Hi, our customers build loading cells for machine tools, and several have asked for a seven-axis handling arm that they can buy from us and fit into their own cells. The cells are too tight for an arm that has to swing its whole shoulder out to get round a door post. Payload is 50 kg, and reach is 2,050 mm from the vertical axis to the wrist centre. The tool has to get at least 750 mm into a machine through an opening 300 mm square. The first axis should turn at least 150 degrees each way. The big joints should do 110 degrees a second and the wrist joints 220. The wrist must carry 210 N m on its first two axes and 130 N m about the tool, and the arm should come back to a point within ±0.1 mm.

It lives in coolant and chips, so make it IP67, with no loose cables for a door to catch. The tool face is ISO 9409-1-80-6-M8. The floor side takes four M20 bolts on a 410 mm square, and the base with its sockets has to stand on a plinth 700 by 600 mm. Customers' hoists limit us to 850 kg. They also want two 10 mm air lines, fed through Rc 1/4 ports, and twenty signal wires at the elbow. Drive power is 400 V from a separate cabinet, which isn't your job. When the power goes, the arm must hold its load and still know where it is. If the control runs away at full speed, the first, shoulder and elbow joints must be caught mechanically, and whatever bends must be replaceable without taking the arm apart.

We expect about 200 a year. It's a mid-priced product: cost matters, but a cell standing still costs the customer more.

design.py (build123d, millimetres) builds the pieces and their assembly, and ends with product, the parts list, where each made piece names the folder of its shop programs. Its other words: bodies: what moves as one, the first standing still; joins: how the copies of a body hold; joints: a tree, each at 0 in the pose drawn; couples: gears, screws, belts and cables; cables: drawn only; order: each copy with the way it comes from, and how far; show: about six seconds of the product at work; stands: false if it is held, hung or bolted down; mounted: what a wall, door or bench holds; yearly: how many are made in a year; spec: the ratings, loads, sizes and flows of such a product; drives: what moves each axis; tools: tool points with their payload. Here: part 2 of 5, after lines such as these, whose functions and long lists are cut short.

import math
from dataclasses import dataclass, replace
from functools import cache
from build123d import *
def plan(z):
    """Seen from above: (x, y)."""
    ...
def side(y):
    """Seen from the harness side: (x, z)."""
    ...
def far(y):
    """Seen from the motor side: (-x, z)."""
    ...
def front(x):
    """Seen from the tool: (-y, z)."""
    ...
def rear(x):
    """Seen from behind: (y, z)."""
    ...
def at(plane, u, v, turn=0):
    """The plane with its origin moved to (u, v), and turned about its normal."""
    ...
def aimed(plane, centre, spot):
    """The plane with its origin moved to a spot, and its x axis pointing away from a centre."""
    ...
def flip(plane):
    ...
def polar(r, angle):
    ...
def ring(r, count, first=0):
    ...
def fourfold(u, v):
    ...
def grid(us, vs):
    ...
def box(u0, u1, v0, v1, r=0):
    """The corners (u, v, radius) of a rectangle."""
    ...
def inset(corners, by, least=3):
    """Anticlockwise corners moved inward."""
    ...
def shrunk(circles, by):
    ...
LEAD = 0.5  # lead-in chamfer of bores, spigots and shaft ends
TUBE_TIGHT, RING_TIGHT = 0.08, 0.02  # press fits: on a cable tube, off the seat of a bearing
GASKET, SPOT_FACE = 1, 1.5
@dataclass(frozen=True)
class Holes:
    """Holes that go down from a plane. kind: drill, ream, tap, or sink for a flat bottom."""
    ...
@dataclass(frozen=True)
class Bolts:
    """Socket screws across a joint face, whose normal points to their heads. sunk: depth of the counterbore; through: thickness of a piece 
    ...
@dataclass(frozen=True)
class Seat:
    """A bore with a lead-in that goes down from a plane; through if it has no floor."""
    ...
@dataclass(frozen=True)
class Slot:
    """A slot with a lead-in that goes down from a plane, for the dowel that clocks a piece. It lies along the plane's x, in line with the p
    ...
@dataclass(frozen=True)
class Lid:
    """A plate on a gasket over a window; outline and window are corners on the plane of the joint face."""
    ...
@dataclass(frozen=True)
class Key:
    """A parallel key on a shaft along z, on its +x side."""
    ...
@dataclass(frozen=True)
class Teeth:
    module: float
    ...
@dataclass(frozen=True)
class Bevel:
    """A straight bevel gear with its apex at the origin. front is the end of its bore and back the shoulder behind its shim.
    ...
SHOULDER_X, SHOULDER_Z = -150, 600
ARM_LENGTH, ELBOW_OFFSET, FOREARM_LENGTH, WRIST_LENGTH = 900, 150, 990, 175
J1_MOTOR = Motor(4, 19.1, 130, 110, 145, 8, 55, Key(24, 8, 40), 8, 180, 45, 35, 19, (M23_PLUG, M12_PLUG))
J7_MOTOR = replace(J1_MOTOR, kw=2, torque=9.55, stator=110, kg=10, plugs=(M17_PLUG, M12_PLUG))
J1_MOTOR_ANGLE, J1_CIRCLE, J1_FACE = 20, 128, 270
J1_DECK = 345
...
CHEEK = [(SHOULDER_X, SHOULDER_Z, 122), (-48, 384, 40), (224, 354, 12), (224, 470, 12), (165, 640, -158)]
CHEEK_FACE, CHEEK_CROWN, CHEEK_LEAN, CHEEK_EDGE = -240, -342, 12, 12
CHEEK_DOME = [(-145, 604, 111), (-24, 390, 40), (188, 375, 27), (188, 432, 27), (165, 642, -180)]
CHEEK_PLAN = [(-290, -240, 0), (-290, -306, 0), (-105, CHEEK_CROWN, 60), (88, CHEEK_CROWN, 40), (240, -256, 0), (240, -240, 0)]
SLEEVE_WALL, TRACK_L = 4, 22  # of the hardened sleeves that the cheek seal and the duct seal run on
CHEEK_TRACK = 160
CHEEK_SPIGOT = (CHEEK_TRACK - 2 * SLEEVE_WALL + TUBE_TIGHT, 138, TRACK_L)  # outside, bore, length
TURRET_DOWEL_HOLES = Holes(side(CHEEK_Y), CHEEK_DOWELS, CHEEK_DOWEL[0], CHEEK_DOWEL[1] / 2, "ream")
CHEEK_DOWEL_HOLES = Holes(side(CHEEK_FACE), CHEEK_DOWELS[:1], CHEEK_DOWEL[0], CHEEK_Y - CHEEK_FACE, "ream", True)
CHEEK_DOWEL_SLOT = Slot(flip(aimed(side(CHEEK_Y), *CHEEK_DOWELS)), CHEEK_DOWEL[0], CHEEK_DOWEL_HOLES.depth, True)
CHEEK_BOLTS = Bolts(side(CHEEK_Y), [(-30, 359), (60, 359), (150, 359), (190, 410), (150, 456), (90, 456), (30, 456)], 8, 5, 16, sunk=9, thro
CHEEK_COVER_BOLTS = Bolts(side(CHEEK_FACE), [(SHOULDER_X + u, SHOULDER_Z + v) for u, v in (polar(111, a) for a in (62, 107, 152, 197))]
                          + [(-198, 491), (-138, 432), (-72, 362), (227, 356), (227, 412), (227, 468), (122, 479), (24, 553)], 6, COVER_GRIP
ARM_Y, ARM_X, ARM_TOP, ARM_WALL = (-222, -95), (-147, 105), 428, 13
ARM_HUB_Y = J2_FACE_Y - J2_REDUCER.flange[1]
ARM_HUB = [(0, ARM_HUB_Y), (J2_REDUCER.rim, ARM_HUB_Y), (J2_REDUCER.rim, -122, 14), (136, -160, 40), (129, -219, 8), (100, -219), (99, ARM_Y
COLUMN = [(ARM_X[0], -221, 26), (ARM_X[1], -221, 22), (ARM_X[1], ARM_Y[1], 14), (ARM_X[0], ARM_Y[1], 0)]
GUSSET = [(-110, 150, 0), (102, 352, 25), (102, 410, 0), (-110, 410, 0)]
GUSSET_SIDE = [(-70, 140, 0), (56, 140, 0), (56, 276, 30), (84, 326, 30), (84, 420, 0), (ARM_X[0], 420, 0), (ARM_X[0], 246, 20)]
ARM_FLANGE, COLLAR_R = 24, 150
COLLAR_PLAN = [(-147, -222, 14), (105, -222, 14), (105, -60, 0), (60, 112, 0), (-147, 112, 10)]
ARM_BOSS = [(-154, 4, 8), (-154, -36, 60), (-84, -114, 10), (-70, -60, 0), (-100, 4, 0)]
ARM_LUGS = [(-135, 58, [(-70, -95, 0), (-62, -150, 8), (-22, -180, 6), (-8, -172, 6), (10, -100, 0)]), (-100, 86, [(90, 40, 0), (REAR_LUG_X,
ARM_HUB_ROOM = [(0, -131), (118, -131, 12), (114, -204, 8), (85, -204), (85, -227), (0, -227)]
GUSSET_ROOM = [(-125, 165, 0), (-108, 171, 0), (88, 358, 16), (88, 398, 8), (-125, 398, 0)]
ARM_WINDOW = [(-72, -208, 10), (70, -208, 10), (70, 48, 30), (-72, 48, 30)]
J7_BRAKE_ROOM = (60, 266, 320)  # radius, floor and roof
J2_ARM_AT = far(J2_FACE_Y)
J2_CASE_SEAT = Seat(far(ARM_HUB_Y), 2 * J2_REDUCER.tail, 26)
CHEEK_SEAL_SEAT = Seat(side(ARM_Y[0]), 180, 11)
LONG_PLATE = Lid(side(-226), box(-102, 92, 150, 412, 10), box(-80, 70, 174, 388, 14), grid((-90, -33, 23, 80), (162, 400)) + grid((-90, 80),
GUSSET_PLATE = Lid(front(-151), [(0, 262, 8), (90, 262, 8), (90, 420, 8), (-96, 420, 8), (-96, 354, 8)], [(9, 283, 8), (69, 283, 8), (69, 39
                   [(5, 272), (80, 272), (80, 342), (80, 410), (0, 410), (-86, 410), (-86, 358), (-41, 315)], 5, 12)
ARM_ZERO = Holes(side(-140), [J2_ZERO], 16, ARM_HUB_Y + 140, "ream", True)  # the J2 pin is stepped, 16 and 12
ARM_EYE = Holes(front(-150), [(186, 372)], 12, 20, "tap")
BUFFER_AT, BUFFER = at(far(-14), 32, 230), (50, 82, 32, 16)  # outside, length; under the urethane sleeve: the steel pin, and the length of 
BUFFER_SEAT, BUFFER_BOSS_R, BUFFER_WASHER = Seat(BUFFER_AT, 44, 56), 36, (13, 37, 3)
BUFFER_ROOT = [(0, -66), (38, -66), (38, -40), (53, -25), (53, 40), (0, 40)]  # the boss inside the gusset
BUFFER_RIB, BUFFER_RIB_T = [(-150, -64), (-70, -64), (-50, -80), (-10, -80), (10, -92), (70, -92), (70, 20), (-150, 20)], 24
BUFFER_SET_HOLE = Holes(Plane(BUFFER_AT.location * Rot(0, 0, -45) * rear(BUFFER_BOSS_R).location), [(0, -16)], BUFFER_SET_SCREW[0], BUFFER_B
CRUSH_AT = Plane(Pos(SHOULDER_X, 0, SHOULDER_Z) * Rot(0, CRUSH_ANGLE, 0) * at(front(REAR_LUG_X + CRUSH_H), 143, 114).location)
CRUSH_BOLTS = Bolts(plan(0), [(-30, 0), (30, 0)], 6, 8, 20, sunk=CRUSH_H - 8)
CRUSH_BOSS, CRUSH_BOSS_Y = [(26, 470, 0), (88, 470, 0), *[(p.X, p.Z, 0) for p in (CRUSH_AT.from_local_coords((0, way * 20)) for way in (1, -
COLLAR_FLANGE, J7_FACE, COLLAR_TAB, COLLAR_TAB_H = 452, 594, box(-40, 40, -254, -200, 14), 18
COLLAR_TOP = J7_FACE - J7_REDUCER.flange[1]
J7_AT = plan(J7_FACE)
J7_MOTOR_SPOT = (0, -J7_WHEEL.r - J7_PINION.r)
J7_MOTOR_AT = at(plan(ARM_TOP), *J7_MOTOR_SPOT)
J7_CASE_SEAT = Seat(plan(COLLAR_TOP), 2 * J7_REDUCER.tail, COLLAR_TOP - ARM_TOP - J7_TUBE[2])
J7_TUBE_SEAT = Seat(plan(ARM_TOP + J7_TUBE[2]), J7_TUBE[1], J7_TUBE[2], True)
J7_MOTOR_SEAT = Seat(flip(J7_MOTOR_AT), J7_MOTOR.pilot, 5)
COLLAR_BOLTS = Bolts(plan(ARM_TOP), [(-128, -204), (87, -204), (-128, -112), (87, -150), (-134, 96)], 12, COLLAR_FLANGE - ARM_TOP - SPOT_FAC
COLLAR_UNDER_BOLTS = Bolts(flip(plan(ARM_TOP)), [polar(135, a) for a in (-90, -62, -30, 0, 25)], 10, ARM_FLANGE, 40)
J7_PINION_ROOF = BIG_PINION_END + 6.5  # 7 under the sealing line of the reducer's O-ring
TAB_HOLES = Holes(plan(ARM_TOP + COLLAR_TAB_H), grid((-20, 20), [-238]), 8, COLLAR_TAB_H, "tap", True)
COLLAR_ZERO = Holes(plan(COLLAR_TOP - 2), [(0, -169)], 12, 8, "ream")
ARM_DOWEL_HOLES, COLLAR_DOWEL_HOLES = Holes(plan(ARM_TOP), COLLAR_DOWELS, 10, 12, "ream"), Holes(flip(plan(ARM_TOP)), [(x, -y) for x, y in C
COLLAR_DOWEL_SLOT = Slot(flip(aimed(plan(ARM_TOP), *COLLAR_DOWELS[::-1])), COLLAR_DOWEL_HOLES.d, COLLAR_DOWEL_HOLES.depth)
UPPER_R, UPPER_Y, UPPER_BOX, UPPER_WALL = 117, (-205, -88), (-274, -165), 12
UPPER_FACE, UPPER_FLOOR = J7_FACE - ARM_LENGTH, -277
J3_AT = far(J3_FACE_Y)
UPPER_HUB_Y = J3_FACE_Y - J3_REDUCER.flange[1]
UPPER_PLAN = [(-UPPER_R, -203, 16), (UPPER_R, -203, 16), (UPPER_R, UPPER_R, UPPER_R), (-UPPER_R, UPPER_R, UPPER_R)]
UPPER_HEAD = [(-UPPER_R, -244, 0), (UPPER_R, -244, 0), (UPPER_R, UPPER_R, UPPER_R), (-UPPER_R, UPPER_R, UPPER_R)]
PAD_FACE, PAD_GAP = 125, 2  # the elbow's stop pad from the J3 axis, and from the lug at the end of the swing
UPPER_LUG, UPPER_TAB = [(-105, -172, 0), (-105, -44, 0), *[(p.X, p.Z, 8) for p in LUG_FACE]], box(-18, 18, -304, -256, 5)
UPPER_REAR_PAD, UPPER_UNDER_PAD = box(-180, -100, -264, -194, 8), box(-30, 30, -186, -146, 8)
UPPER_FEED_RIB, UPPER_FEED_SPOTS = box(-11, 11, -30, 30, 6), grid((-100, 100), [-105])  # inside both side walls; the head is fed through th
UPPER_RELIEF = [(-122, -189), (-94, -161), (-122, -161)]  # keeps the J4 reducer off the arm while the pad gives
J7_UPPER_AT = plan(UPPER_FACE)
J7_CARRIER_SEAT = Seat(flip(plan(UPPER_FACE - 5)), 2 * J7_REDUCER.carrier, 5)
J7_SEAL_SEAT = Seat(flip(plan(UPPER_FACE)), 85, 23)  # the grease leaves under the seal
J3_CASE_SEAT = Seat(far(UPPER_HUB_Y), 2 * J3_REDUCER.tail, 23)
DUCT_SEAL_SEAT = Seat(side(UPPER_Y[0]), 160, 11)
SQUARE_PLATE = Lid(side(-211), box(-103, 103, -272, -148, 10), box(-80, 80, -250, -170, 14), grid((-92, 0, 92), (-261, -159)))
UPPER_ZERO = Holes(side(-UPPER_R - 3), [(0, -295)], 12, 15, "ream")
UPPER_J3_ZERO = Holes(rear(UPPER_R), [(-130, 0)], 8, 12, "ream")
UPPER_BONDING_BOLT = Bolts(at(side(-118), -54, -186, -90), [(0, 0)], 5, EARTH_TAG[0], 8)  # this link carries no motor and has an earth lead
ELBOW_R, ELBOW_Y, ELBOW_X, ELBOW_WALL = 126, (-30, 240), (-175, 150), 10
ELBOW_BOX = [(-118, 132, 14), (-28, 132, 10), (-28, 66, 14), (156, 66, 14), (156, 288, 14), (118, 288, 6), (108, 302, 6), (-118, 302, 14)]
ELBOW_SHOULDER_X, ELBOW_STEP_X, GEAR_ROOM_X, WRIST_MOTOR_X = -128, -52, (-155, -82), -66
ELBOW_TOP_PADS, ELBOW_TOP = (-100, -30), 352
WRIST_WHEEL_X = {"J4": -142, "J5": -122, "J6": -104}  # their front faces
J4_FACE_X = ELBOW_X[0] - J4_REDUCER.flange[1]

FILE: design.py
ELBOW_CAP_BOLTS = Bolts(plan(-GASKET), ring(112, 8, 22.5), 6, COVER_GRIP, 20, SPOT_FACE)
PAD_SIZE, PAD_CORNER, PAD_EDGE = (66, 40, 24), 16, 4
PAD_AT, PAD_SPOTS = flip(at(plan(PAD_FACE + PAD_SIZE[2]), -150, -141, 90)), [(-20, 0), (20, 0)]
# A second pad, on the upper arm, for the underside of the elbow's box
ELBOW_UNDERSIDE = ELBOW_BOX[2][1]
J3_PAD_X = ELBOW_UNDERSIDE - PAD_GAP - PAD_SIZE[2]
J3_PAD_AT, J3_PAD_BOSS = at(rear(J3_PAD_X), 50, -144), [(-40, -170, 0), (J3_PAD_X, -170, 0), (J3_PAD_X, -125, 3)]
PAD_TAPS, J3_PAD_TAPS = (Holes(plane, PAD_SPOTS, 6, 13, "tap") for plane in (PAD_AT, J3_PAD_AT))  # for shoulder screws, which seat on the casting and don't crush the pad
ELBOW_EYE, ELBOW_EYE_PAD = Holes(side(-122), [(120, 272)], 12, 18, "tap"), [(92, 250, 8), (132, 250, 8), (132, 150, 4), (146, 150, 4), (146, 286, 8), (92, 286, 8)]  # it runs on as a rim beside the lid
ELBOW_RIB, ELBOW_RIB_Y = box(-20, 20, -142, -115, 6), (92, 230)  # under the drum
ELBOW_FRONT_HOLE = Holes(front(ELBOW_X[0] + 3), [(78, 236)], 8, 12, "tap")
ELBOW_TOP_HOLES = Holes(plan(ELBOW_TOP), grid(ELBOW_TOP_PADS, (-35, 35)), 8, 14, "tap")
ELBOW_ZERO = Holes(front(ELBOW_X[0] + 1), [(0, 34)], 8, 12, "ream")
ELBOW_J3_ZERO = Holes(rear(ELBOW_R + 2), [(-14, 0)], 8, 12, "ream")

DUCT_FACE, DUCT_INNER, DUCT_R = -180, -211, 127
DUCT_FOOT, DUCT_WINDOW = box(-174, -54, 160, 302, 8), box(-148, -80, 186, 272, 16)
DUCT_HEAD = box(-156, -72, 164, 284, 18)
DUCT_RIB = [(-148, 196, 6), (-104, 196, 6), (-122, 270, 8), (-142, 270, 8)]  # on the head, from the lid to its top
DUCT_CONE = [(0, -DUCT_INNER), (DUCT_R, -DUCT_INNER, 3), (DUCT_R, 226, 12), (66, 286), (0, 286)]
DUCT_TRACK = 140
DUCT_SPIGOT = (DUCT_TRACK - 2 * SLEEVE_WALL + TUBE_TIGHT, 118, TRACK_L)  # outside, bore, length
DUCT_LID = Lid(side(-305), [(0, 0, 78), (-110, 178, 50)], [(0, 0, 58), (-110, 178, 31)],
               [polar(68, a) for a in (0, -60, -120)] + [(-75, 2), (-110, 74), (-148, 162), (-126, 215), (-78, 203), (-16, 130), (32, 70)], round=True)
DUCT_BOLTS = Bolts(side(DUCT_FACE), grid([-166], (170, 232, 293)) + grid([-62], (232, 293)), 6, 10, 20, SPOT_FACE)
DUCT_DOWEL, DUCT_DOWELS = (6, 20), [(-166, 201), (-62, 262)]  # they put the spigot on the J3 axis
ELBOW_DOWEL_HOLES = Holes(side(DUCT_FACE), DUCT_DOWELS, DUCT_DOWEL[0], DUCT_DOWEL[1] / 2 + 2, "ream")
DUCT_DOWEL_HOLES = Holes(side(DUCT_FACE - GASKET - DUCT_BOLTS.grip), DUCT_DOWELS[:1], DUCT_DOWEL[0], DUCT_BOLTS.grip, "ream", True)
DUCT_DOWEL_SLOT = Slot(flip(aimed(side(DUCT_FACE - GASKET), *DUCT_DOWELS)), DUCT_DOWEL[0], DUCT_DOWEL_HOLES.depth, True)

# ---------------------------------------------------------------- Sizes: forearm, along -x from J3

ROOT_RING_R, ROOT_RING_L, ROOT_PILOT, FOREARM_PILOT = 87, 27, 3, 90
FOREARM_X = J4_FACE_X - ROOT_RING_L
WRIST_REAR = 165
FOREARM_L = FOREARM_LENGTH - WRIST_REAR + FOREARM_X
FOREARM_FLANGES, FOREARM_WALL, FOREARM_CIRCLE = (12, 25), 7, 78
FOREARM_TUBE = [(60, 12, 6), (57, 82, 0), (53, 88, 0), (51, 112, 40), (49, 440, 80), (41, 496, 40), (43, 530, 0)]  # radius, along, rounding
FOREARM_BOLTS = Bolts(plan(0), ring(FOREARM_CIRCLE, 16, 11.25), 6, FOREARM_FLANGES[0], 25)
FOREARM_PADS, FOREARM_PAD_Y = (box(-22, 22, 318, 394, 16), box(-22, 22, 118, 162, 20)), 53
FOREARM_PAD_SPOTS = grid((-11, 11), (336, 356, 376)) + grid((-11, 11), [140])
ROOT_ZERO = Holes(side(-ROOT_RING_R), [(0, 13)], 8, 10, "ream")  # under the root ring
WRIST_SQUARE = box(-56.5, 56.5, -56.5, 56.5, 24)
WRIST_BOLTS = Bolts(rear(WRIST_REAR), fourfold(33, 47) + fourfold(47, 33), 8, FOREARM_FLANGES[1], 40, through=17)
# Dowels at both ends of the forearm keep the J5 axis square with J4's zeroing hole
FOREARM_DOWEL, ROOT_DOWELS, WRIST_DOWELS = (6, 12), ring(FOREARM_CIRCLE, 2, 45), ring(44, 2, 90)
ROOT_DOWEL_HOLES, TIP_DOWEL_HOLES = (Holes(plan(z), spots, FOREARM_DOWEL[0], FOREARM_DOWEL[1] / 2, "ream") for z, spots in ((ROOT_RING_L, ROOT_DOWELS), (FOREARM_L, WRIST_DOWELS)))
DOWELLED_FACES = [(flip(plan(0)), ROOT_DOWELS), (WRIST_BOLTS.plane, WRIST_DOWELS)]  # the forearm's root and the neck's flange
FOREARM_DOWEL_HOLES, NECK_DOWEL_HOLES = (Holes(plane, [(u, -v) for u, v in spots[:1]], FOREARM_DOWEL[0], FOREARM_DOWEL[1] / 2 + 1, "ream") for plane, spots in DOWELLED_FACES)
FOREARM_DOWEL_SLOT, NECK_DOWEL_SLOT = (Slot(flip(aimed(flip(plane), *spots)), FOREARM_DOWEL[0], FOREARM_DOWEL_HOLES.depth) for plane, spots in DOWELLED_FACES)

# ---------------------------------------------------------------- Sizes: wrist, about its centre

NECK_R, NECK_FLANGE_X, HEAD_R, HEAD_Y = 34, WRIST_REAR - WRIST_BOLTS.through, 45, (-46, 38)
NECK_BLEND, HEAD_RELIEF = 6.5, 25  # where the neck runs into its head; depth of the fork's hollow round the head's flange
NECK_HEAD = [(0, HEAD_Y[0]), (33, HEAD_Y[0]), (HEAD_R, HEAD_Y[0] + 8, 6), (HEAD_R, 20, 8), (63, 27, 2), (63, HEAD_Y[1] + 3), (0, HEAD_Y[1] + 3)]
NECK = [(0, 10), (NECK_R, 10), (NECK_R, 134, 22), (50, NECK_FLANGE_X + 1), (0, NECK_FLANGE_X + 1)]
NECK_ROOM = [(0, HEAD_Y[0] - 5), (21.5, HEAD_Y[0] - 5), (21.5, -23), (39, -23, 8), (39, HEAD_Y[1] + 10), (0, HEAD_Y[1] + 10)]
J5_AT = side(HEAD_Y[1])
J6_AT = front(17 - WRIST_LENGTH)
NECK_BEARING_X, NECK_RIB_Y = 55, 39
NECK_SEAT = Seat(rear(WRIST_REAR), 55, WRIST_REAR - NECK_BEARING_X)
J5_CARRIER_SEAT = Seat(far(HEAD_Y[1] + 3), 2 * J5_REDUCER.carrier, 3)
TRUNNION_SEAT = Seat(side(HEAD_Y[0]), 47 - RING_TIGHT, 19)
FORK_Y, FORK_X, FORK_R, FORK_H, J5_SWING = (-48, 42, 68), -108, 87, 66, 125  # the gap between its arms, the reducer's face
FORK_POINT = -(NECK_R + 1.5) / polar(1, 180 - J5_SWING)[1]  # where the flanks of its block meet; they clear the neck at each end of the swing
TRANSFER_X, TRANSFER_FLOOR = -2 * TRANSFER_GEAR.r, -68
OVAL_COVER = Lid(side(-88), [(0, 0, 55), (TRANSFER_X, 0, 52)], [(0, 0, 40), (TRANSFER_X, 0, 39)],
                 [polar(48, a) for a in (-90, -45, 0, 45, 90)] + [(-35, 46.5), (-35, -46.5)] + [(TRANSFER_X + u, v) for u, v in (polar(45.5, a) for a in (90, 135, 180, 225, 270))], 4, 10, round=True, sponge=False)
J5_CASE_SEAT = Seat(far(FORK_Y[2]), 2 * J5_REDUCER.case, FORK_Y[2] - FORK_Y[1], True)
J6_CASE_SEAT = Seat(front(FORK_X), 2 * J6_REDUCER.tail, 9)
CARTRIDGE_AT = [at(side(-62), x, 0) for x in (0, TRANSFER_X)]
CARTRIDGE = (38, 35, 56, 6)  # diameter and length of the barrel, diameter and thickness of the flange
CARTRIDGE_NOSE = (35, 7.5)  # in the trunnion's bearing; the mitre gear ahead of it passes the seal without touching
CARTRIDGE_BOLTS = Bolts(plan(0), ring(24, 4, 45), 4, CARTRIDGE[3], 12)
CARTRIDGE_SEATS = [Seat(plane.offset(CARTRIDGE[3]), CARTRIDGE[2] + 1, CARTRIDGE[3]) for plane in CARTRIDGE_AT]
CARTRIDGE_BORES = [Seat(CARTRIDGE_AT[0], CARTRIDGE[0], 14, True), Seat(CARTRIDGE_AT[1], CARTRIDGE[0], CARTRIDGE[1], True)]
J5_CAP_AT, J5_CAP_H = far(HEAD_Y[1] + J5_REDUCER.flange[1]), 27
MITRE_ROOM = (20, 36)  # radius and depth behind the J6 reducer; it leaves 8 of wall to the hollow round the neck's head
FORK_J5_ZERO = Holes(side(FORK_Y[1]), [polar(J5_CIRCLE, J5_ZERO_ANGLE)], 6, FORK_Y[2] - FORK_Y[1], "ream", True)
NECK_ZERO = Holes(far(NECK_RIB_Y), [(-J5_CIRCLE, 0)], 6, 6, "ream")  # in the rib; the fork's hole stands over it with the wrist bent by J5_ZERO_ANGLE
FORK_J6_ZERO = Holes(far(FORK_Y[2]), [(95, 0)], 6, 8, "ream")  # its mate is a dowel hole of the tool flange
FLANGE_D, FLANGE_T, FLANGE_RECESS, FLANGE_PILOT = 100, 17, (50, 6.5), 3  # tool flange to ISO 9409-1-80-6-M8
TOOL_HOLES = Holes(plan(FLANGE_T), ring(40, 6), 8, 12, "tap")
TOOL_DOWELS = Holes(plan(FLANGE_T), ring(40, 2, 90), 8, 8, "ream")
FLANGE_DOWEL_SLOT = Slot(flip(aimed(plan(0), (0, 0), FLANGE_DOWEL_SPOT)), FLANGE_DOWEL[0], FLANGE_DOWEL[1] / 2 + 1)

# Wrist drive
# Every hub is centred by its ground bore and driven by a key to DIN 6885, a small one on the hollow tube. The hardest worked, on the J6 shafts, bear 47 MPa at the rated torque and 134 at the peak
SMALL_KEY, INPUT_KEY, TUBE_KEY = Key(12, 4, 16), Key(14, 5, 20), Key(25, 4, 16)
SET_SCREW_L, SHIM = 6, 0.3  # the shims, DIN 988, are picked at assembly for the bevel gears' backlash
MITRE = Bevel(Teeth(2, 16, 8), 16, SMALL_KEY, 11, 25, (3, 21), 18)
J5_BEVEL_PINION = Bevel(Teeth(2, 24, 11), 36, TUBE_KEY, 27, NECK_BEARING_X, (4, 50), 35)
J5_BEVEL_WHEEL = Bevel(Teeth(2, 36, 11), 24, INPUT_KEY, 20, 36, (4, 31), 20)
NECK_SHOULDER = Seat(rear(NECK_BEARING_X), 2 * J5_BEVEL_PINION.teeth.tip + 0.4, 4, True, 0)  # of the neck's bearing; the pinion goes in through it
BEARINGS = {"6006": (30, 55, 13, 115), "6807": (35, 47, 7, 30), "6805": (25, 37, 7, 22), "6000": (10, 26, 8, 19), "6001": (12, 28, 8, 21)}  # bore, outside, width, grams
CIRCLIPS = {12: (1, 11.5), 25: (1.2, 23.9)}  # DIN 471 by shaft: thickness, groove
# Along the two long shafts, from the wrist centre
ROOT_BEARING = FOREARM_LENGTH + FOREARM_X + 5
J5_WHEEL_Z, J6_WHEEL_Z = FOREARM_LENGTH + WRIST_WHEEL_X["J5"], FOREARM_LENGTH + WRIST_WHEEL_X["J6"]
TAIL_BEARING = FOREARM_LENGTH + GEAR_ROOM_X[1] - 2
# Two thrust washers keep the J6 shaft in place along the tube, and the neck's bearing the tube; the bearings at the elbow's end float, as the forearm grows with heat
THRUST_WASHERS, END_PLAY = {"Front thrust washer": (12.1, 24, J5_BEVEL_PINION.front - MITRE.back), "Rear thrust washer": (12.1, 24, 1)}, 0.2
J5_TUBE_END, J6_SHAFT_END = J6_WHEEL_Z - THRUST_WASHERS["Rear thrust washer"][2] - END_PLAY, TAIL_BEARING + 7
TUBE_BODY, TUBE_BORE = 36, 15.2  # the tube's outside and bore are left as drawn
J5_WHEEL_HUB, J6_WHEEL_HUB = (35, 9), 17  # diameter and length of the one's hub, which reaches into the J4 wheel; length of the other's bore
J5_WHEEL_SHOULDER = J5_WHEEL_Z - J5_WHEEL_HUB[1]
# The tube's tail runs in a ball bearing that floats in the ground bore of the J4 wheel; a nose on the J5 wheel's hub bears on its inner ring alone
TUBE_BEARING, J5_WHEEL_NOSE = J5_WHEEL_SHOULDER - BEARINGS["6805"][2], 1
# The J6 shaft runs in two bearings at each end: two needle bearings close behind its mitre gear, and a needle and a ball bearing astride its wheel
NEEDLE_SPACER = (13, 15.9, 20)  # between the two cups behind the gear
NECK_SPIGOT = 4
# A lip seal on the J5 tube at each end of the forearm keeps the elbow's and the wrist's grease out of it
ROOT_SEAL, TIP_SEAL = (30, 47, 6), (35, 45, 7)  # the tip seal's track is also the shoulder of the neck's bearing
TIP_SEAL_SEAT = Seat(plan(FOREARM_L + NECK_SPIGOT), TIP_SEAL[1], TIP_SEAL[2] + 1)
# Along the cross shafts, from the forearm's axis
CROSS_BEARINGS, TRANSFER_Z, CROSS_SHAFT_END = (27, 60), 73, 88  # the mitre gear puts 1.7 kN on the nearer bearing, which bears 2.36 at rest
# Pinions: end of the teeth from the motor's face, hub diameter; washers that hold them on: diameter, thickness
WRIST_PINION_END = {axis: WRIST_MOTOR_X - x + 1 for axis, x in WRIST_WHEEL_X.items()}
WRIST_PINION_HUB, END_WASHERS = 32, {8: (32, 4), 5: (26, 3)}

# Harness clamps: a pair of blocks round the bundle, whose axis is the plane's x
CLAMP_SIZE, CLAMP_BORE = (20, 76, 30), 46
HARNESS_WRAP = (44, 46.6, CLAMP_SIZE[0])  # rubber tape, wound on the bundle until the clamp squeezes it
CLAMP_BOLTS = Bolts(plan(0), [(0, -30), (0, 30)], 6, 2 * CLAMP_SIZE[2] - 7, 60, sunk=7)
CLAMP_PAD, UPPER_CLAMP_PAD = box(-12, 12, -40, 40, 8), box(-13, 19, -42, 66, 6)  # the upper arm's carries its earth screw too
TRUNK_CLAMP_AT = at(far(-CLAMP_SIZE[2]), -TRUNK_X, TRUNK_Z)
# Over J1 a second clamp, on a pillar in the turret's duct, holds the whole harness before any cable leaves it. Its screws are driven through holes under the cheek cover
TURRET_CLAMP_AT, TURRET_PILLAR = at(side(-110), 54, 410), box(-14, 14, 0, 16, 4)
CHEEK_CLAMP_AT = at(side(CHEEK_FACE), 72, 410, 180)
ARM_CLAMP_AT = at(side(-136), 0, 54, 90)
UPPER_CLAMP_AT = at(side(-118), 0, -186, 90)
DUCT_SLOPE = 122
DUCT_CLAMP_AT = at(side(-225), *polar(160, DUCT_SLOPE), DUCT_SLOPE)
CLAMP_AT = {"Trunk": ("base", TRUNK_CLAMP_AT), "Turret": ("turret", TURRET_CLAMP_AT), "Cheek": ("turret", CHEEK_CLAMP_AT),
            "Arm": ("lower arm", ARM_CLAMP_AT), "Upper": ("upper arm", UPPER_CLAMP_AT), "Duct": ("elbow", DUCT_CLAMP_AT)}
TRUNK_CLAMP_TAPS, TURRET_CLAMP_TAPS, CHEEK_CLAMP_TAPS, ARM_CLAMP_TAPS, UPPER_CLAMP_TAPS, DUCT_CLAMP_TAPS = (CLAMP_BOLTS.on(plane).tapped for _, plane in CLAMP_AT.values())  # all blind
ACCESS_HOLES = Holes(at(far(BASE_BOX[-1][1]), -TRUNK_X, TRUNK_Z), CLAMP_BOLTS.spots, ACCESS_PLUG[0], BASE_WALL + 3, "tap", True, ACCESS_PLUG[1])
TURRET_DRIVER_HOLES, CHEEK_DRIVER_HOLES = (Holes(TURRET_CLAMP_AT.offset(TURRET_CLAMP_AT.origin.Y - y), CLAMP_BOLTS.spots, 13, depth, through=True)
                                           for y, depth in ((CHEEK_Y, CHEEK_WALL), (CHEEK_FACE, CHEEK_Y - CHEEK_FACE)))

# Each grease room's inlet and outlet, M10 x 1 for DIN 906 plugs. They open to the outside, one on each side of the reducer, so that fresh grease passes through it
J2_INLET_AT, J3_INLET_AT = Plane(Pos(SHOULDER_X, 0, SHOULDER_Z) * Rot(0, 31, 0)).offset(DRUM_R - 1.5), Plane(Rot(0, 122, 0)).offset(ELBOW_R + 1)  # between the carrier's and the motor's screws
J4_DRAIN_R, J4_OUTLET_Z = 35, 12
J4_DRAIN = Holes(flip(plan(0)), [(-J4_DRAIN_R, 0)], 8, J4_OUTLET_Z + 5)  # in the root ring, from the recess of the J4 carrier to the outlet
GREASE_WAYS = {name: Holes(plane, [spot], d, depth, through=True) for name, plane, spot, d, depth in [
    ("J2 inlet", J2_INLET_AT, (0, 20), 8.5, 109), ("J3 inlet", J3_INLET_AT, (0, 18), 6, 74), ("J7 outlet", rear(UPPER_R - 1), (0, UPPER_FACE + 8), 6, 75),
    ("J2 outlet", rear(J2_REDUCER.rim), (-114, 0), 6, 23), ("J3 outlet", rear(UPPER_R), (-91.5, 0), 6, 20),
    ("J4 outlet", front(-ROOT_RING_R), (0, J4_OUTLET_Z), 6, ROOT_RING_R - J4_DRAIN_R - 1)]}
GREASE = {name: Holes(plane, spots, 10, depth, "tap", True, 1) for name, plane, spots, depth in [
    ("base", Plane(Rot(0, 0, 126) * rear(183).location), [(0, 142)], 35), ("turret", plan(J1_DECK), [(-76, -58)], 24), ("collar", far(COLLAR_R), [(0, 468)], 31),
    ("elbow", far(146), [(140, 137)], 15), ("elbow outlet", side(-106), [(-108, 138)], 39),
    ("J5 cap", plan(J5_CAP_H), [(0, 0)], 8), ("fork", Plane(Pos(FORK_POINT, 0, 0) * Rot(0, J5_SWING, 0)), [(46, 0)], 36)]}
GREASE |= {name: Holes(way.plane, way.spots, 10, 10, "tap", False, 1) for name, way in GREASE_WAYS.items()}
J6_OUTLET = Holes(plan(FLANGE_T - FLANGE_RECESS[1]), [(0, 0)], 10, FLANGE_T - FLANGE_RECESS[1] + FLANGE_PILOT, "tap", True, 1)  # in the middle of the tool flange, under the tool
GREASE_PLUG_L = 8

# Lip seals: shaft, bore and width. The cheek seal and the duct seal face outward, against water, and have grease packed between their two lips
SEALS = {"J1 tube seal": (J1_TUBE[1], J1_SEAL_SEAT.d, 10), "Cheek seal": (CHEEK_TRACK, CHEEK_SEAL_SEAT.d, 10), "J7 tube seal": (J7_TUBE[1], J7_SEAL_SEAT.d, 10),
         "Duct seal": (DUCT_TRACK, DUCT_SEAL_SEAT.d, 10), "Trunnion seal": (CARTRIDGE[0], round(TRUNNION_SEAT.d), 7), "Root seal": ROOT_SEAL, "Tip seal": TIP_SEAL}
WATER_SEALS = ("Cheek seal", "Duct seal")

# ---------------------------------------------------------------- Sketches and features

def outline(corners):
    """A sketch through corners (u, v) or (u, v, radius)."""
    arcs = []
    for a, b, c in zip(corners[-1:] + corners[:-1], corners, corners[1:] + corners[:1]):
        p, r = Vector(b[:2]), b[2] if len(b) > 2 else 0
        u, v = (Vector(a[:2]) - p).normalized(), (Vector(c[:2]) - p).normalized()
        half = math.acos(max(-1, u.dot(v))) / 2
        arcs.append([p + u * (r / math.tan(half)), p + (u + v).normalized() * (r / math.sin(half) - r), p + v * (r / math.tan(half))] if r else [p])
    return joined(arcs)


def belt(circles):
    """A sketch drawn taut, anticlockwise, round circles (u, v, radius); a negative radius is a hollow."""
    normals = [math.atan2(b[1] - a[1], b[0] - a[0]) - math.acos((a[2] - b[2]) / math.dist(a[:2], b[:2])) for a, b in zip(circles, circles[1:] + circles[:1])]
    arcs = []
    for (u, v, r), start, stop in zip(circles, normals[-1:] + normals[:-1], normals):
        sweep = (stop - start) % math.tau - (math.tau if r < 0 else 0)
        arcs.append([Vector(u + r * math.cos(start + sweep * k / 2), v + r * math.sin(start + sweep * k / 2)) for k in range(3)])
    return joined(arcs)


def joined(arcs):
    """The face inside points and three-point arcs, with straight lines between them."""
    edges = []
    for arc, following in zip(arcs, arcs[1:] + arcs[:1]):
        if len(arc) == 3:
            edges.append(Edge.make_three_point_arc(*arc))
        if (following[0] - arc[-1]).length > 1e-6:
            edges.append(Edge.make_line(arc[-1], following[0]))
    return Face(Wire(edges))


def disc(r, u=0, v=0):
    return Face(Wire(Edge.make_circle(r, at(Plane.XY, u, v))))


def slot(length, width):
    return belt([((width - length) / 2, 0, width / 2), ((length - width) / 2, 0, width / 2)])


def slab(plane, sketch, length, top=0, bottom=0, lean=0):
    """A sketch extruded along the plane's normal, with lean degrees of draft, and with its far and near edges rounded."""
    with BuildPart(mode=Mode.PRIVATE) as body:
        extrude(sketch, amount=length, dir=(0, 0, 1))
        if lean:
            draft([f for f in body.faces() if abs(f.normal_at().Z) < 0.5], Plane.XY, lean)
        for r, end in ((top, -1), (bottom, 0)):
            if r:
                fillet(body.faces().filter_by(Plane.XY).sort_by(Axis.Z)[end].edges(), r)
    return plane.location * body.part


def pad(plane, sketch, length, top=0, bottom=0, lean=0, mode=Mode.ADD):
    """Adds a slab on a plane, or one on each of a list of planes."""
    body = slab(Plane.XY, sketch, length, top, bottom, lean)
    add([p.location * body for p in (plane if isinstance(plane, list) else [plane])], mode=mode)


def pocket(plane, sketch, length, top=0, bottom=0, lean=0):
    pad(plane, sketch, length, top, bottom, lean, Mode.SUBTRACT)


def spun(profile):
    """A profile of corners (radius, height) or (radius, height, rounding) revolved about z."""
    with BuildPart(mode=Mode.PRIVATE) as body:
        revolve(Plane.XZ * outline(profile), Axis.Z)
    return body.part


def turned(plane, profile, mode=Mode.ADD):
    add(plane.location * spun(profile), mode=mode)


def steps(*rows):
    """The side of a stepped shaft or bore from rows (diameter, from, to), with sharp corners."""
    return [(d / 2, z) for d, z0, z1 in rows for z in (z0, z1)]


def lathe_profile(outside, bore=()):
    """The closed profile of rows along rising z, with a lead-in on every edge that stands out."""
    loop = steps(*outside) + (steps(*bore)[::-1] or [(0, outside[-1][2]), (0, outside[0][1])])
    loop = [p for p, q in zip(loop, loop[1:] + loop[:1]) if p != q]
    profile = []
    for a, b, c in zip(loop[-1:] + loop[:-1], loop, loop[1:] + loop[:1]):
        u, v = Vector(b) - Vector(a), Vector(c) - Vector(b)
        if b[0] and u.cross(v).Z > 0 and min(u.length, v.length) > 2.1 * LEAD:
            profile += [tuple(Vector(b) - u.normalized() * LEAD)[:2], tuple(Vector(b) + v.normalized() * LEAD)[:2]]
        else:
            profile.append(b)
    return profile


def seam(part, where=None):
    return [edge for edge in part.edges(Select.NEW) if where is None or where(edge.center())]


def blend(part, r, where=None):
    """Rounds the seam that the last feature left on the part, or the stretch of it whose points pass where."""
    fillet(seam(part, where), r)


def drill(*patterns):
    tools = []
    for holes in patterns:
        r = holes.d / 2
        profile = [(0, 0), (r, 0), (r, -holes.depth), (0, -holes.depth)]
        if holes.kind == "tap" and not holes.through:
            core, deep = holes.core
            profile[-1:] = [(core / 2, -holes.depth), (core / 2, -deep), (0, -deep)]
        elif holes.kind == "ream" and not holes.through:
            profile[-1:] = [(r - 0.1, -holes.depth), (r - 0.1, -holes.depth - 1), (0, -holes.depth - 1)]
        tool = spun(profile)
        tools += [place * tool for place in holes.places]
    if tools:
        add(tools, mode=Mode.SUBTRACT)


def bore(*seats):
    for seat in seats:
        r, floor = seat.d / 2, -seat.depth - 0.5 * seat.through
        turned(seat.plane, [(0, 0), (r + seat.lead, 0), *[(r, -seat.lead)] * bool(seat.lead), (r, floor), (0, floor)], Mode.SUBTRACT)


def dowel_slot(cut):
    pocket(flip(cut.plane), cut.sketch(), cut.depth)
    pocket(flip(cut.plane), cut.sketch(-LEAD), 2 * LEAD, lean=45)


def lid_sketch(lid, by=0):
    return belt(shrunk(lid.outline, by)) if lid.round else outline(inset(lid.outline, by))


def window_sketch(lid):
    return belt(lid.window) if lid.round else outline(lid.window)


def frame_for(lid, depth):
    """The raised rim that a lid is screwed to."""
    pad(lid.plane.offset(-depth), lid_sketch(lid), depth)


def window_for(lid, depth):
    pocket(lid.plane.offset(-depth), window_sketch(lid), depth)


def grease_port(name):
    """The plug's thread, and the way that is drilled on from it."""
    return [GREASE[name], GREASE_WAYS[name]]


def pad_outline(corner):
    length, width, _ = PAD_SIZE
    return outline(box(-length / 2, length / 2, -width / 2, width / 2, corner))


def sunk(bolts):
    """The clearance holes of screws, and their counterbores or spot faces."""
    return [bolts.clear, bolts.counterbore]


# ---------------------------------------------------------------- Base
# On the castings the large blends are drawn; the pattern maker's small fillets at pads and in the rooms are left out

@cache
def base_casting():
    with BuildPart() as base:
        pad(plan(FOOT_RELIEF), outline(FOOT), FOOT_H - FOOT_RELIEF, top=7, lean=2)
        pad(plan(FOOT_RELIEF), disc(BASE_R), BASE_TOP - FOOT_RELIEF, lean=1.5)
        blend(base, 8)
        pad(plan(FOOT_RELIEF), outline(BASE_BOX), BASE_BOX_H - FOOT_RELIEF, top=7, lean=1)
        blend(base, 6)
        pad(plan(BASE_BOX_H - 4), disc(BASE_POST_R, *BASE_POST), POST_HOLE.plane.origin.Z - BASE_BOX_H + 4, top=3, lean=3)
        blend(base, 5)
        frame_for(PANEL, 14)
        add([slab(plan(20), outline([(x, way * y, r) for x, y, r in corners]), FOOT_PAD - 20, lean=2) for corners in (FRONT_PAD, REAR_PAD) for way in (1, -1)])
        pad([at(plan(20), 0, 0, angle) for angle in BASE_LUGS], outline(BASE_LUG), BASE_LUG_H - 20, top=3, lean=3)
        blend(base, 3)
        pad(plan(BASE_BOX_H - 4), outline(BASE_STRIP) + outline(J1_STOP_PAD), BASE_TOP - BASE_BOX_H + 4)
        pad([at(plan(0), 0, 0, angle) for angle in range(0, 360, 90)], outline(SOLE), FOOT_RELIEF)
        add([slab(plane.offset(-10), outline(corners), 10) for plane, corners in DATUM_PADS])

        floor = BASE_DRUM_ROOM[0][1]
        turned(plan(0), BASE_DRUM_ROOM, Mode.SUBTRACT)
        pocket(plan(floor), outline(BASE_NECK_ROOM), BASE_ROOF - floor, top=8)
        pocket(plan(floor), outline(BASE_BOX_ROOM), BASE_BOX_H - BASE_WALL + 2 - floor, top=6)
        window_for(PANEL, 22)
        pad(plan(BASE_ROOF), outline(J1_STOP_RIB), BASE_BOX_H - BASE_ROOF - 6)
        pad(at(plan(floor - 2), TRUNK_X, 0), outline(TRUNK_POST), BASE_ROOF - floor + 4)
        bore(J1_CASE_SEAT, J1_TUBE_SEAT)
    return base.part


BASE_HOLES = [FLOOR_HOLES, JACK_HOLES, LUG_HOLES, FOOT_HOLES, STRIP_HOLES, POST_HOLE, J1_CASE_BOLTS.tapped, J1_STOP_BOLTS.on(J1_STOP_AT).tapped, ACCESS_HOLES, TRUNK_CLAMP_TAPS,
              PANEL.bolts.tapped, BONDING_BOLT.tapped, GREASE["base"]]


def make_base():
    with BuildPart() as base:
        add(base_casting())
        drill(*BASE_HOLES)
    return base.part


# ---------------------------------------------------------------- Turret

@cache
def turret_casting():
    drum, (y0, y1), (w, h) = at(far(0), -SHOULDER_X, SHOULDER_Z), DRUM_LEG_Y, FORK_PAD
    with BuildPart() as turret:
        turned(drum, [(0, DRUM_Y[0]), (DRUM_R, DRUM_Y[0], 5), (DRUM_R - 5, DRUM_Y[1]), (0, DRUM_Y[1])])
        pad(side(y1), outline(DRUM_LEG), y1 - y0, top=12, bottom=12)
        blend(turret, 8)
        pad(drum.offset(y1 - 14), belt(DRUM_FLANGE), DRUM_Y[1] - y1 + 14)
        pad(side(10), outline(DRUM_WEB), 52, top=4)
        pad(side(30), outline(STOP_BLOCK), 76, top=6)
        pad(side(92), outline(STOP_LUG), 50, top=5, bottom=5)
        blend(turret, 6)
        pad(side(75), outline(DRUM_LUG), 55, top=4, bottom=4)
        blend(turret, 3)
        pad(side(-20), disc(15, *TURRET_ZERO.spots[0]), 30, bottom=6)
        blend(turret, 6)
        add(turret_table())
        blend(turret, 8)
        pad(plan(TABLE_TOP - 16), outline(DRUM_LEDGE), 42, top=6, lean=3)
        pocket([side(-FLANK_FLOOR), far(FLANK_FLOOR)], outline(FLANK_RECESS), 20, bottom=4)
        pad(plan(TABLE_TOP - 5), disc(BOLT_PAD_R), J1_DECK - TABLE_TOP + 5)
        pad(side(0), outline(CABLE_DUCT), -CHEEK_Y)
        pad(plan(335), disc(CABLE_DOME[0]), CABLE_DOME[1] - 335, top=25)
        pad(plan(335), outline(MOTOR_STAND), 60)
        pad(plan(MOTOR_BOX_FLOOR), outline(MOTOR_BOX), DECK_TOP - MOTOR_BOX_FLOOR, bottom=16)
        pad(plan(460), outline(BATTERY_BOX), DECK_TOP - 460)
        pad([at(plane.offset(-20), x, FORK_Z) for plane in (side(-TABLE_SIDE), far(TABLE_SIDE)) for x in FORK_PADS], outline(box(-w, w, -h, h, 8)), 20, lean=8)
        pad(side(20 - TABLE_SIDE), outline(LABEL_PAD), 20, lean=8)
        pad(side(CRUSH_BOSS_Y[1]), outline(CRUSH_BOSS), CRUSH_BOSS_Y[1] - CRUSH_BOSS_Y[0], top=2, bottom=2)

        turned(plan(0), TABLE_ROOM, Mode.SUBTRACT)
        pad(side(J1_DOG_WIDTH / 2), outline(J1_DOG), J1_DOG_WIDTH)
        pad(plan(J1_FACE), disc(J1_PINION.tip + 14, *J1_MOTOR_SPOT), 60)
        turned(plan(0), J1_GEAR_ROOM, Mode.SUBTRACT)
        pocket(plan(J1_FACE + 5), disc(J1_PINION.tip + 4, *J1_MOTOR_SPOT), J1_DECK - J1_FACE, bottom=5)
        pocket(plan(GEAR_ROOM_TOP - 5), disc(J1_TUBE[1] / 2 + 4), 40)
        pocket(plan(J1_DECK), disc(CABLE_DOME[0] - 12), CABLE_DOME[1] - 12 - J1_DECK, top=20)
        pocket(side(0), outline(CABLE_ROOM), -CHEEK_Y - CHEEK_WALL)
        pocket(plan(LEG_ROOM[0][1]), outline(J2_CABLE_WAY), 64, top=6)
        pocket(plan(J1_DECK), outline(J1_MOTOR_ROOM), 70)
        pocket(plan(MOTOR_BOX_FLOOR + 12), outline(inset(MOTOR_BOX, 11)), DECK_TOP - MOTOR_BOX_FLOOR - 29, bottom=8)
        pocket(plan(DECK_TOP - 20), outline(DECK_OPENING), 30)
        pocket([at(plan(400), *J1_SUNK_BOLTS.spots[k]) for k in (0, -1)], disc(13.5), 90)
        pocket(side(CHEEK_Y + 20), outline(CHEEK_WINDOW), 30)
        pad(at(plan(J1_DECK - 2), *tuple(TURRET_CLAMP_AT.origin)[:2]), outline(TURRET_PILLAR), CABLE_ROOM[2][1] - J1_DECK + 4)
        turned(drum, DRUM_ROOM, Mode.SUBTRACT)
        pocket(side(LEG_ROOM_Y[1]), outline(LEG_ROOM), LEG_ROOM_Y[1] - LEG_ROOM_Y[0], top=8, bottom=8)
        pocket(drum.offset(LEG_ROOM_Y[1] - 10), belt(shrunk(DRUM_LOBE, COVER_WALL)), DRUM_Y[1] - LEG_ROOM_Y[1] + 10)
        pocket(side(LEG_ROOM_Y[0] + 20), outline(LEG_SIDE_ROOM), LEG_ROOM_Y[0] + 20 - y0 - 15, top=8)
        pocket(drum.offset(DRUM_Y[0]), disc(J2_REDUCER.case + 4), J2_FACE_Y - J2_CARRIER_SEAT.depth - DRUM_Y[0])
        bore(J1_CARRIER_SEAT, J1_SEAL_SEAT, J1_MOTOR_SEAT, J2_CARRIER_SEAT, J2_MOTOR_SEAT)
    return turret.part


def turret_table():
    with BuildPart(mode=Mode.PRIVATE) as table:
        pad(plan(J1_FACE), disc(TABLE_R) + outline(TABLE_SIDES), TABLE_TOP - J1_FACE)
        fillet([edge for edge in table.edges().filter_by(Axis.Z) if 140 < abs(edge.center().X) < 170], 40)
        fillet(table.faces().sort_by(Axis.Z)[-1].edges(), 10)
        fillet(table.faces().sort_by(Axis.Z)[0].edges(), 4)
        pad(plan(J1_FACE + 5), outline(TABLE_TONGUE) + belt(J1_EAR), J1_ZERO.depth, top=6, bottom=4)
        pad(J1_CARRIER_SEAT.plane.offset(-10), disc(J1_REDUCER.carrier + 10), 10)
    return table.part


TURRET_HOLES = [J1_OPEN_BOLTS.on(J1_AT).clear, *sunk(J1_SUNK_BOLTS.on(J1_AT)), J1_MOTOR.bolts.on(J1_MOTOR_AT).tapped, BOX_BOLTS.tapped, J2_REDUCER.carrier_bolts[0].on(J2_AT).clear,
                J2_MOTOR_TAPS, DRUM_COVER_BOLTS.on(DRUM_COVER_AT).tapped, CHEEK_BOLTS.tapped, *FORK_HOLES, LABEL_HOLES, TURRET_DOWEL_HOLES, J1_ZERO, TURRET_ZERO, CRUSH_BOLTS.on(CRUSH_AT).tapped,
                TURRET_DRIVER_HOLES, TURRET_CLAMP_TAPS, GREASE["turret"], *grease_port("J2 inlet")]


def make_turret():
    with BuildPart() as turret:
        add(turret_casting())
        drill(*TURRET_HOLES)
    return turret.part


@cache
def motor_box_casting():
    foot = DECK_TOP + GASKET
    with BuildPart() as housing:
        pad(plan(foot), outline(MOTOR_BOX), BOX_TOP - foot)
        pad(plan(foot), outline(BATTERY_BOX), BOX_TOP - foot - 2, top=2)
        frame_for(BATTERY_PLATE, 14)
        pocket(plan(foot + BOX_FOOT), outline(inset(MOTOR_BOX, BOX_WALL)), BOX_TOP - foot)
        pocket(plan(foot), outline(DECK_OPENING), BOX_FOOT)
        pad([at(plan(foot + 5), *spot) for spot in LID_BOLTS.spots], disc(BOX_BOSS_R), BOX_TOP - foot - 5)
        window_for(BATTERY_PLATE, BOARD_AT.origin.Y - BATTERY_PLATE.plane.origin.Y + 4)
        pocket(BOARD_AT.offset(-22), outline(BOARD_WINDOW), 25)
        pad([at(BOARD_AT.offset(-6), *spot) for spot in BOARD_BOLTS.spots], disc(4.5), 6)
    return housing.part


MOTOR_BOX_HOLES = [*sunk(BOX_BOLTS), LID_BOLTS.tapped, BATTERY_PLATE.bolts.tapped, BOARD_BOLTS.on(BOARD_AT).tapped]


def make_motor_box():
    with BuildPart() as housing:
        add(motor_box_casting())
        drill(*MOTOR_BOX_HOLES)
    return housing.part


def lid_hump(wall):
    """The raised part of the lid over the J1 motor's plugs, or with wall the room in it."""
    with BuildPart(mode=Mode.PRIVATE) as hump:
        pad(side(260), outline(inset(LID_HUMP, wall, 0) if wall else LID_HUMP), 320)
        pad(plan(4), outline(inset(LID_HUMP_PLAN, wall)), 60, lean=10, mode=Mode.INTERSECT)
    return hump.part


@cache
def box_lid_casting():
    with BuildPart() as lid:
        pad(plan(0), outline(MOTOR_BOX), COVER_FLANGE, top=2, lean=2)
        pad(plan(2), outline(inset(MOTOR_BOX, 17, 14)), LID_H - 2, top=5, lean=8)
        blend(lid, 1.5)
        add(lid_hump(0))
        pad(plan(LID_H - 4), outline(LID_PAD[0]), LID_PAD[1] - LID_H + 4, top=5, lean=10)
        pocket(plan(0), outline(inset(MOTOR_BOX, 17 + COVER_WALL, 10)), LID_H - COVER_WALL, top=3, lean=8)
        add(lid_hump(COVER_WALL), mode=Mode.SUBTRACT)
        pocket(plan(4), outline(inset(LID_PAD[0], COVER_WALL - 2)), LID_PAD[1] - COVER_WALL - 4, top=3, lean=10)
    return lid.part


def make_box_lid():
    with BuildPart() as lid:
        add(box_lid_casting())
        drill(*sunk(BOX_LID_BOLTS))
    return lid.part


@cache
def drum_cover_casting():
    with BuildPart() as cover:
        turned(plan(0), DRUM_DOME)
        pad(plan(2), belt(DRUM_LOBE), DRUM_LOBE_H - 2, top=12, lean=6)
        pad(plan(0), belt(DRUM_FLANGE), COVER_FLANGE, top=2, lean=2)
        blend(cover, 2)
        turned(plan(0), DRUM_DOME_ROOM, Mode.SUBTRACT)
        pocket(plan(0), belt(shrunk(DRUM_LOBE, COVER_WALL)), DRUM_LOBE_H - COVER_WALL, top=6, lean=6)
    return cover.part


def make_drum_cover():
    with BuildPart() as cover:
        add(drum_cover_casting())
        drill(*sunk(DRUM_COVER_BOLTS))
    return cover.part


CHEEK_AXIS = at(far(CHEEK_Y), -SHOULDER_X, SHOULDER_Z)


@cache
def cheek_casting():
    spigot, inside, length = CHEEK_SPIGOT
    with BuildPart() as cheek:
        pad(side(CHEEK_Y), belt(CHEEK), CHEEK_Y - CHEEK_FACE, lean=1)
        turned(CHEEK_AXIS, lathe_profile([(spigot, -2, length)]))
        turned(CHEEK_AXIS, [(0, -20), (inside / 2 + 8, -20), (inside / 2, -6, 10), (inside / 2 + 1, length + 1), (0, length + 1)], Mode.SUBTRACT)
        pocket(side(CHEEK_Y + 5), outline(CHEEK_WINDOW), 24, lean=-2)
    return cheek.part


def make_cheek():
    with BuildPart() as cheek:
        add(cheek_casting())
        drill(*sunk(CHEEK_BOLTS), CHEEK_COVER_BOLTS.tapped, CHEEK_CLAMP_TAPS, CHEEK_DOWEL_HOLES, CHEEK_DRIVER_HOLES)
        dowel_slot(CHEEK_DOWEL_SLOT)
    return cheek.part


def cheek_dome(wall, below):
    """The raised part of the cheek cover, or with wall the room in it; it begins so far below the flange's top."""
    root = CHEEK_FACE - GASKET - COVER_FLANGE
    crown = [(x, y + 1.1 * wall if y < CHEEK_FACE else y + 20, r) for x, y, r in CHEEK_PLAN]
    with BuildPart(mode=Mode.PRIVATE) as dome:
        pad(side(root + below), belt(shrunk(CHEEK_DOME, wall - below * math.tan(math.radians(CHEEK_LEAN)))), root - CHEEK_CROWN + below + 10, lean=CHEEK_LEAN)
        pad(plan(300), outline(crown), 450, mode=Mode.INTERSECT)
        tops = [edge for face in dome.faces() if face.normal_at().Y < -0.7 for edge in face.edges()]
        fillet([edge for edge in tops if sum(edge.is_same(other) for other in tops) == 1], CHEEK_EDGE - wall)
    return dome.part


@cache
def cheek_cover_casting():
    face = side(CHEEK_FACE - GASKET)
    notches = [at(face.offset(COVER_FLANGE), *spot) for spot in CHEEK_COVER_BOLTS.spots[:4]]
    with BuildPart() as cover:
        pad(face, belt(CHEEK), COVER_FLANGE, top=2, lean=2)
        add(cheek_dome(0, 2))
        add(cheek_dome(COVER_WALL, COVER_FLANGE + 2) - [slab(plane.offset(-15), disc(14), 110, lean=-2) for plane in notches], mode=Mode.SUBTRACT)
        pocket(notches, disc(9), 90, lean=-2)
    return cover.part


def make_cheek_cover():
    with BuildPart() as cover:
        add(cheek_cover_casting())
        drill(*sunk(CHEEK_COVER_BOLTS))
    return cover.part


# ---------------------------------------------------------------- Lower arm

def gusset(wall):
    """The bracket that carries J7 out from the column, or with wall the room in it."""
    with BuildPart(mode=Mode.PRIVATE) as bracket:
        pad(rear(-160), outline(GUSSET_ROOM if wall else GUSSET), 260)
        pad(side(120), outline(inset(GUSSET_SIDE, wall + 1) if wall else GUSSET_SIDE), 260, mode=Mode.INTERSECT)
        if not wall:
            slope = [edge for face in bracket.faces() if face.normal_at().Y > 0.5 for edge in face.edges()]
            fillet([edge for edge in slope if sum(edge.is_same(other) for other in slope) == 1 and 160 < edge.center().Z < 405], 5)
    return bracket.part

@cache
def lower_arm_casting():
    under = ARM_TOP - ARM_FLANGE
    with BuildPart() as arm:
        pad(plan(-10), outline(COLUMN), under + 14, bottom=10)
        add(gusset(0))
        pad(BUFFER_AT.offset(-70), disc(BUFFER_BOSS_R), 98)
        blend(arm, 5)
        pocket(BUFFER_AT, disc(BUFFER_BOSS_R + 5), 60)
        turned(far(0), ARM_HUB)
        for y, width, corners in ARM_LUGS:
            pad(side(y), outline(corners), width, top=5, bottom=5)
            blend(arm, 4)
        pad(side(-125), outline(ARM_BOSS), 92, top=6)
        blend(arm, 6)
        pad(side(ARM_HUB_Y - 4), belt([(*J2_ZERO, 17), (-125, -50, 26)]), ARM_ZERO.depth - 4, top=3)
        blend(arm, 3)
        pad(plan(under), outline(COLLAR_PLAN) + disc(COLLAR_R), ARM_FLANGE)
        frame_for(LONG_PLATE, 12)
        frame_for(GUSSET_PLATE, 12)
        pad(at(ARM_EYE.plane.offset(-15), *ARM_EYE.spots[0], 90), slot(60, 34), 15, top=2)

        column = slab(plan(10), outline(inset([(x, y, max(r, 22)) for x, y, r in COLUMN], ARM_WALL)), under - 16, top=6)
        add(column - slab(far(ARM_HUB_ROOM[0][1]), disc(J2_REDUCER.rim + 4), 40, bottom=8) - slab(side(ARM_HUB_ROOM[2][1]), disc(102), 10), mode=Mode.SUBTRACT)
        turned(far(0), ARM_HUB_ROOM, Mode.SUBTRACT)
        rib = slab(plan(BUFFER_AT.origin.Z - BUFFER_RIB_T / 2), outline(BUFFER_RIB), BUFFER_RIB_T)
        add(gusset(ARM_WALL) - rib - BUFFER_AT.location * spun(BUFFER_ROOT), mode=Mode.SUBTRACT)
        pocket(plan(J7_BRAKE_ROOM[1]), disc(J7_BRAKE_ROOM[0], *J7_MOTOR_SPOT), J7_BRAKE_ROOM[2] - J7_BRAKE_ROOM[1])
        pocket(plan(under - 14), outline(ARM_WINDOW), 50)
        window_for(LONG_PLATE, 24)
        window_for(GUSSET_PLATE, 24)
        pad(ARM_CLAMP_AT.offset(-8), outline(CLAMP_PAD), 8)
        pad(at(ARM_EYE.plane.offset(-30), *ARM_EYE.spots[0]), disc(13), 20, bottom=4)
        bore(J2_CASE_SEAT, CHEEK_SEAL_SEAT, BUFFER_SEAT)
    return arm.part


LOWER_ARM_HOLES = [J2_REDUCER.case_bolts.on(J2_ARM_AT).tapped, LONG_PLATE.bolts.tapped, GUSSET_PLATE.bolts.tapped, COLLAR_BOLTS.tapped, COLLAR_UNDER_BOLTS.clear,
                   ARM_DOWEL_HOLES, ARM_ZERO, ARM_EYE, BUFFER_SET_HOLE, ARM_CLAMP_TAPS, *grease_port("J2 outlet")]


def make_lower_arm():
    with BuildPart() as arm:
        add(lower_arm_casting())
        drill(*LOWER_ARM_HOLES)
    return arm.part


@cache
def collar_casting():
    with BuildPart() as collar:
        pad(plan(ARM_TOP), disc(COLLAR_R), COLLAR_TOP - ARM_TOP)
        pad(plan(ARM_TOP), belt([(*J7_MOTOR_SPOT, 44), (0, -90, 80)]), COLLAR_TOP - ARM_TOP - 2, top=8)
        pad(plan(ARM_TOP), outline(COLLAR_PLAN), COLLAR_FLANGE - ARM_TOP, top=2)
        pad(plan(ARM_TOP), outline(COLLAR_TAB), COLLAR_TAB_H, top=2)
        pocket(plan(ARM_TOP), disc(J7_PINION.tip + 2, *J7_MOTOR_SPOT), J7_PINION_ROOF, top=2)
        pocket(plan(ARM_TOP), disc(10, *J7_MOTOR_SPOT), J7_PINION_ROOF + 7.5, top=2)  # for the head of the pinion's screw
        bore(J7_CASE_SEAT, J7_TUBE_SEAT, J7_MOTOR_SEAT)
    return collar.part


COLLAR_HOLES = [J7_REDUCER.case_bolts.on(J7_AT).tapped, *sunk(COLLAR_BOLTS), COLLAR_UNDER_BOLTS.tapped, J7_MOTOR.bolts.on(J7_MOTOR_AT).tapped,
                COLLAR_DOWEL_HOLES, COLLAR_ZERO, TAB_HOLES, GREASE["collar"]]


def make_collar():
    with BuildPart() as collar:
        add(collar_casting())
        drill(*COLLAR_HOLES)
        dowel_slot(COLLAR_DOWEL_SLOT)
    return collar.part


@cache
def upper_arm_casting():
    (y0, y1), (z0, z1), wall = UPPER_Y, UPPER_BOX, UPPER_WALL
    with BuildPart() as arm:
        pad(plan(z0), outline(UPPER_PLAN), z1 - z0, top=14, bottom=5)
        pad(side(y1), outline(UPPER_HEAD), y1 - y0 - 2, top=16)
        fillet(arm.edges().filter_by(Axis.X).filter_by(lambda edge: (edge.center() - (0, y1, z1)).length < 1), 30)
        pad(plan(UPPER_FACE - J7_CARRIER_SEAT.depth), disc(UPPER_R - 1), z0 - UPPER_FACE + 20)
        blend(arm, 12)
        pad(side(-122), outline(UPPER_LUG), 40, top=6, bottom=6)
        blend(arm, 10)
        pad(far(UPPER_R - 12), outline(UPPER_TAB), 48, top=4)
        blend(arm, 4)
        pad(rear(UPPER_R - 4), outline(UPPER_REAR_PAD), 11, top=3)
        pad(plan(z0 - 8), outline(UPPER_UNDER_PAD), 12, bottom=3)
        pad(far(y1 - 5), disc(J3_REDUCER.rim), UPPER_HUB_Y - y1 + 5)
        pad(side(y0 + 8), disc(DUCT_SEAL_SEAT.d / 2 + 12), 8)
        frame_for(SQUARE_PLATE, 20)
        pad(side(J3_PAD_AT.origin.Y + PAD_SIZE[0] / 2), outline(J3_PAD_BOSS), PAD_SIZE[0], top=2, bottom=2)
        pocket(side(UPPER_R), outline(UPPER_RELIEF), UPPER_R + 56)

        pocket(plan(UPPER_FLOOR), disc(UPPER_R - wall - 4), 30, bottom=6)  # the rooms inside
        pocket(plan(z0 + wall), outline(inset(UPPER_PLAN, wall, 12)), z1 - z0 - 2 * wall, top=6, bottom=6)
        pocket(side(-108), outline(inset(UPPER_HEAD, wall + 1, 10)), -108 - y0 - 15, top=8, bottom=8)
        pocket(side(y0 + 20), disc(DUCT_TRACK / 2 + 5), 30)
        pocket(plan(UPPER_FACE - 1), disc(J7_TUBE[1] / 2 + 4), 40)
        window_for(SQUARE_PLATE, 26)
        pad([at(plan(z0 + wall), *spot) for spot in UPPER_FEED_SPOTS], outline(UPPER_FEED_RIB), z1 - z0 - 2 * wall)
        pad(UPPER_CLAMP_AT.offset(-20), outline(UPPER_CLAMP_PAD), 20)
        pad(at(UPPER_J3_ZERO.plane.offset(-20), *UPPER_J3_ZERO.spots[0]), disc(10), 12, bottom=3)
        bore(J7_CARRIER_SEAT, J7_SEAL_SEAT, J3_CASE_SEAT, DUCT_SEAL_SEAT)
    return arm.part


UPPER_ARM_HOLES = [J7_REDUCER.carrier_bolts[0].on(J7_UPPER_AT).tapped, J3_REDUCER.case_bolts.on(J3_AT).tapped, SQUARE_PLATE.bolts.tapped, UPPER_ZERO, UPPER_J3_ZERO,
                   UPPER_CLAMP_TAPS, UPPER_BONDING_BOLT.tapped, J3_PAD_TAPS, *grease_port("J7 outlet"), *grease_port("J3 outlet")]


def make_upper_arm():
    with BuildPart() as arm:
        add(upper_arm_casting())
        drill(*UPPER_ARM_HOLES)
    return arm.part
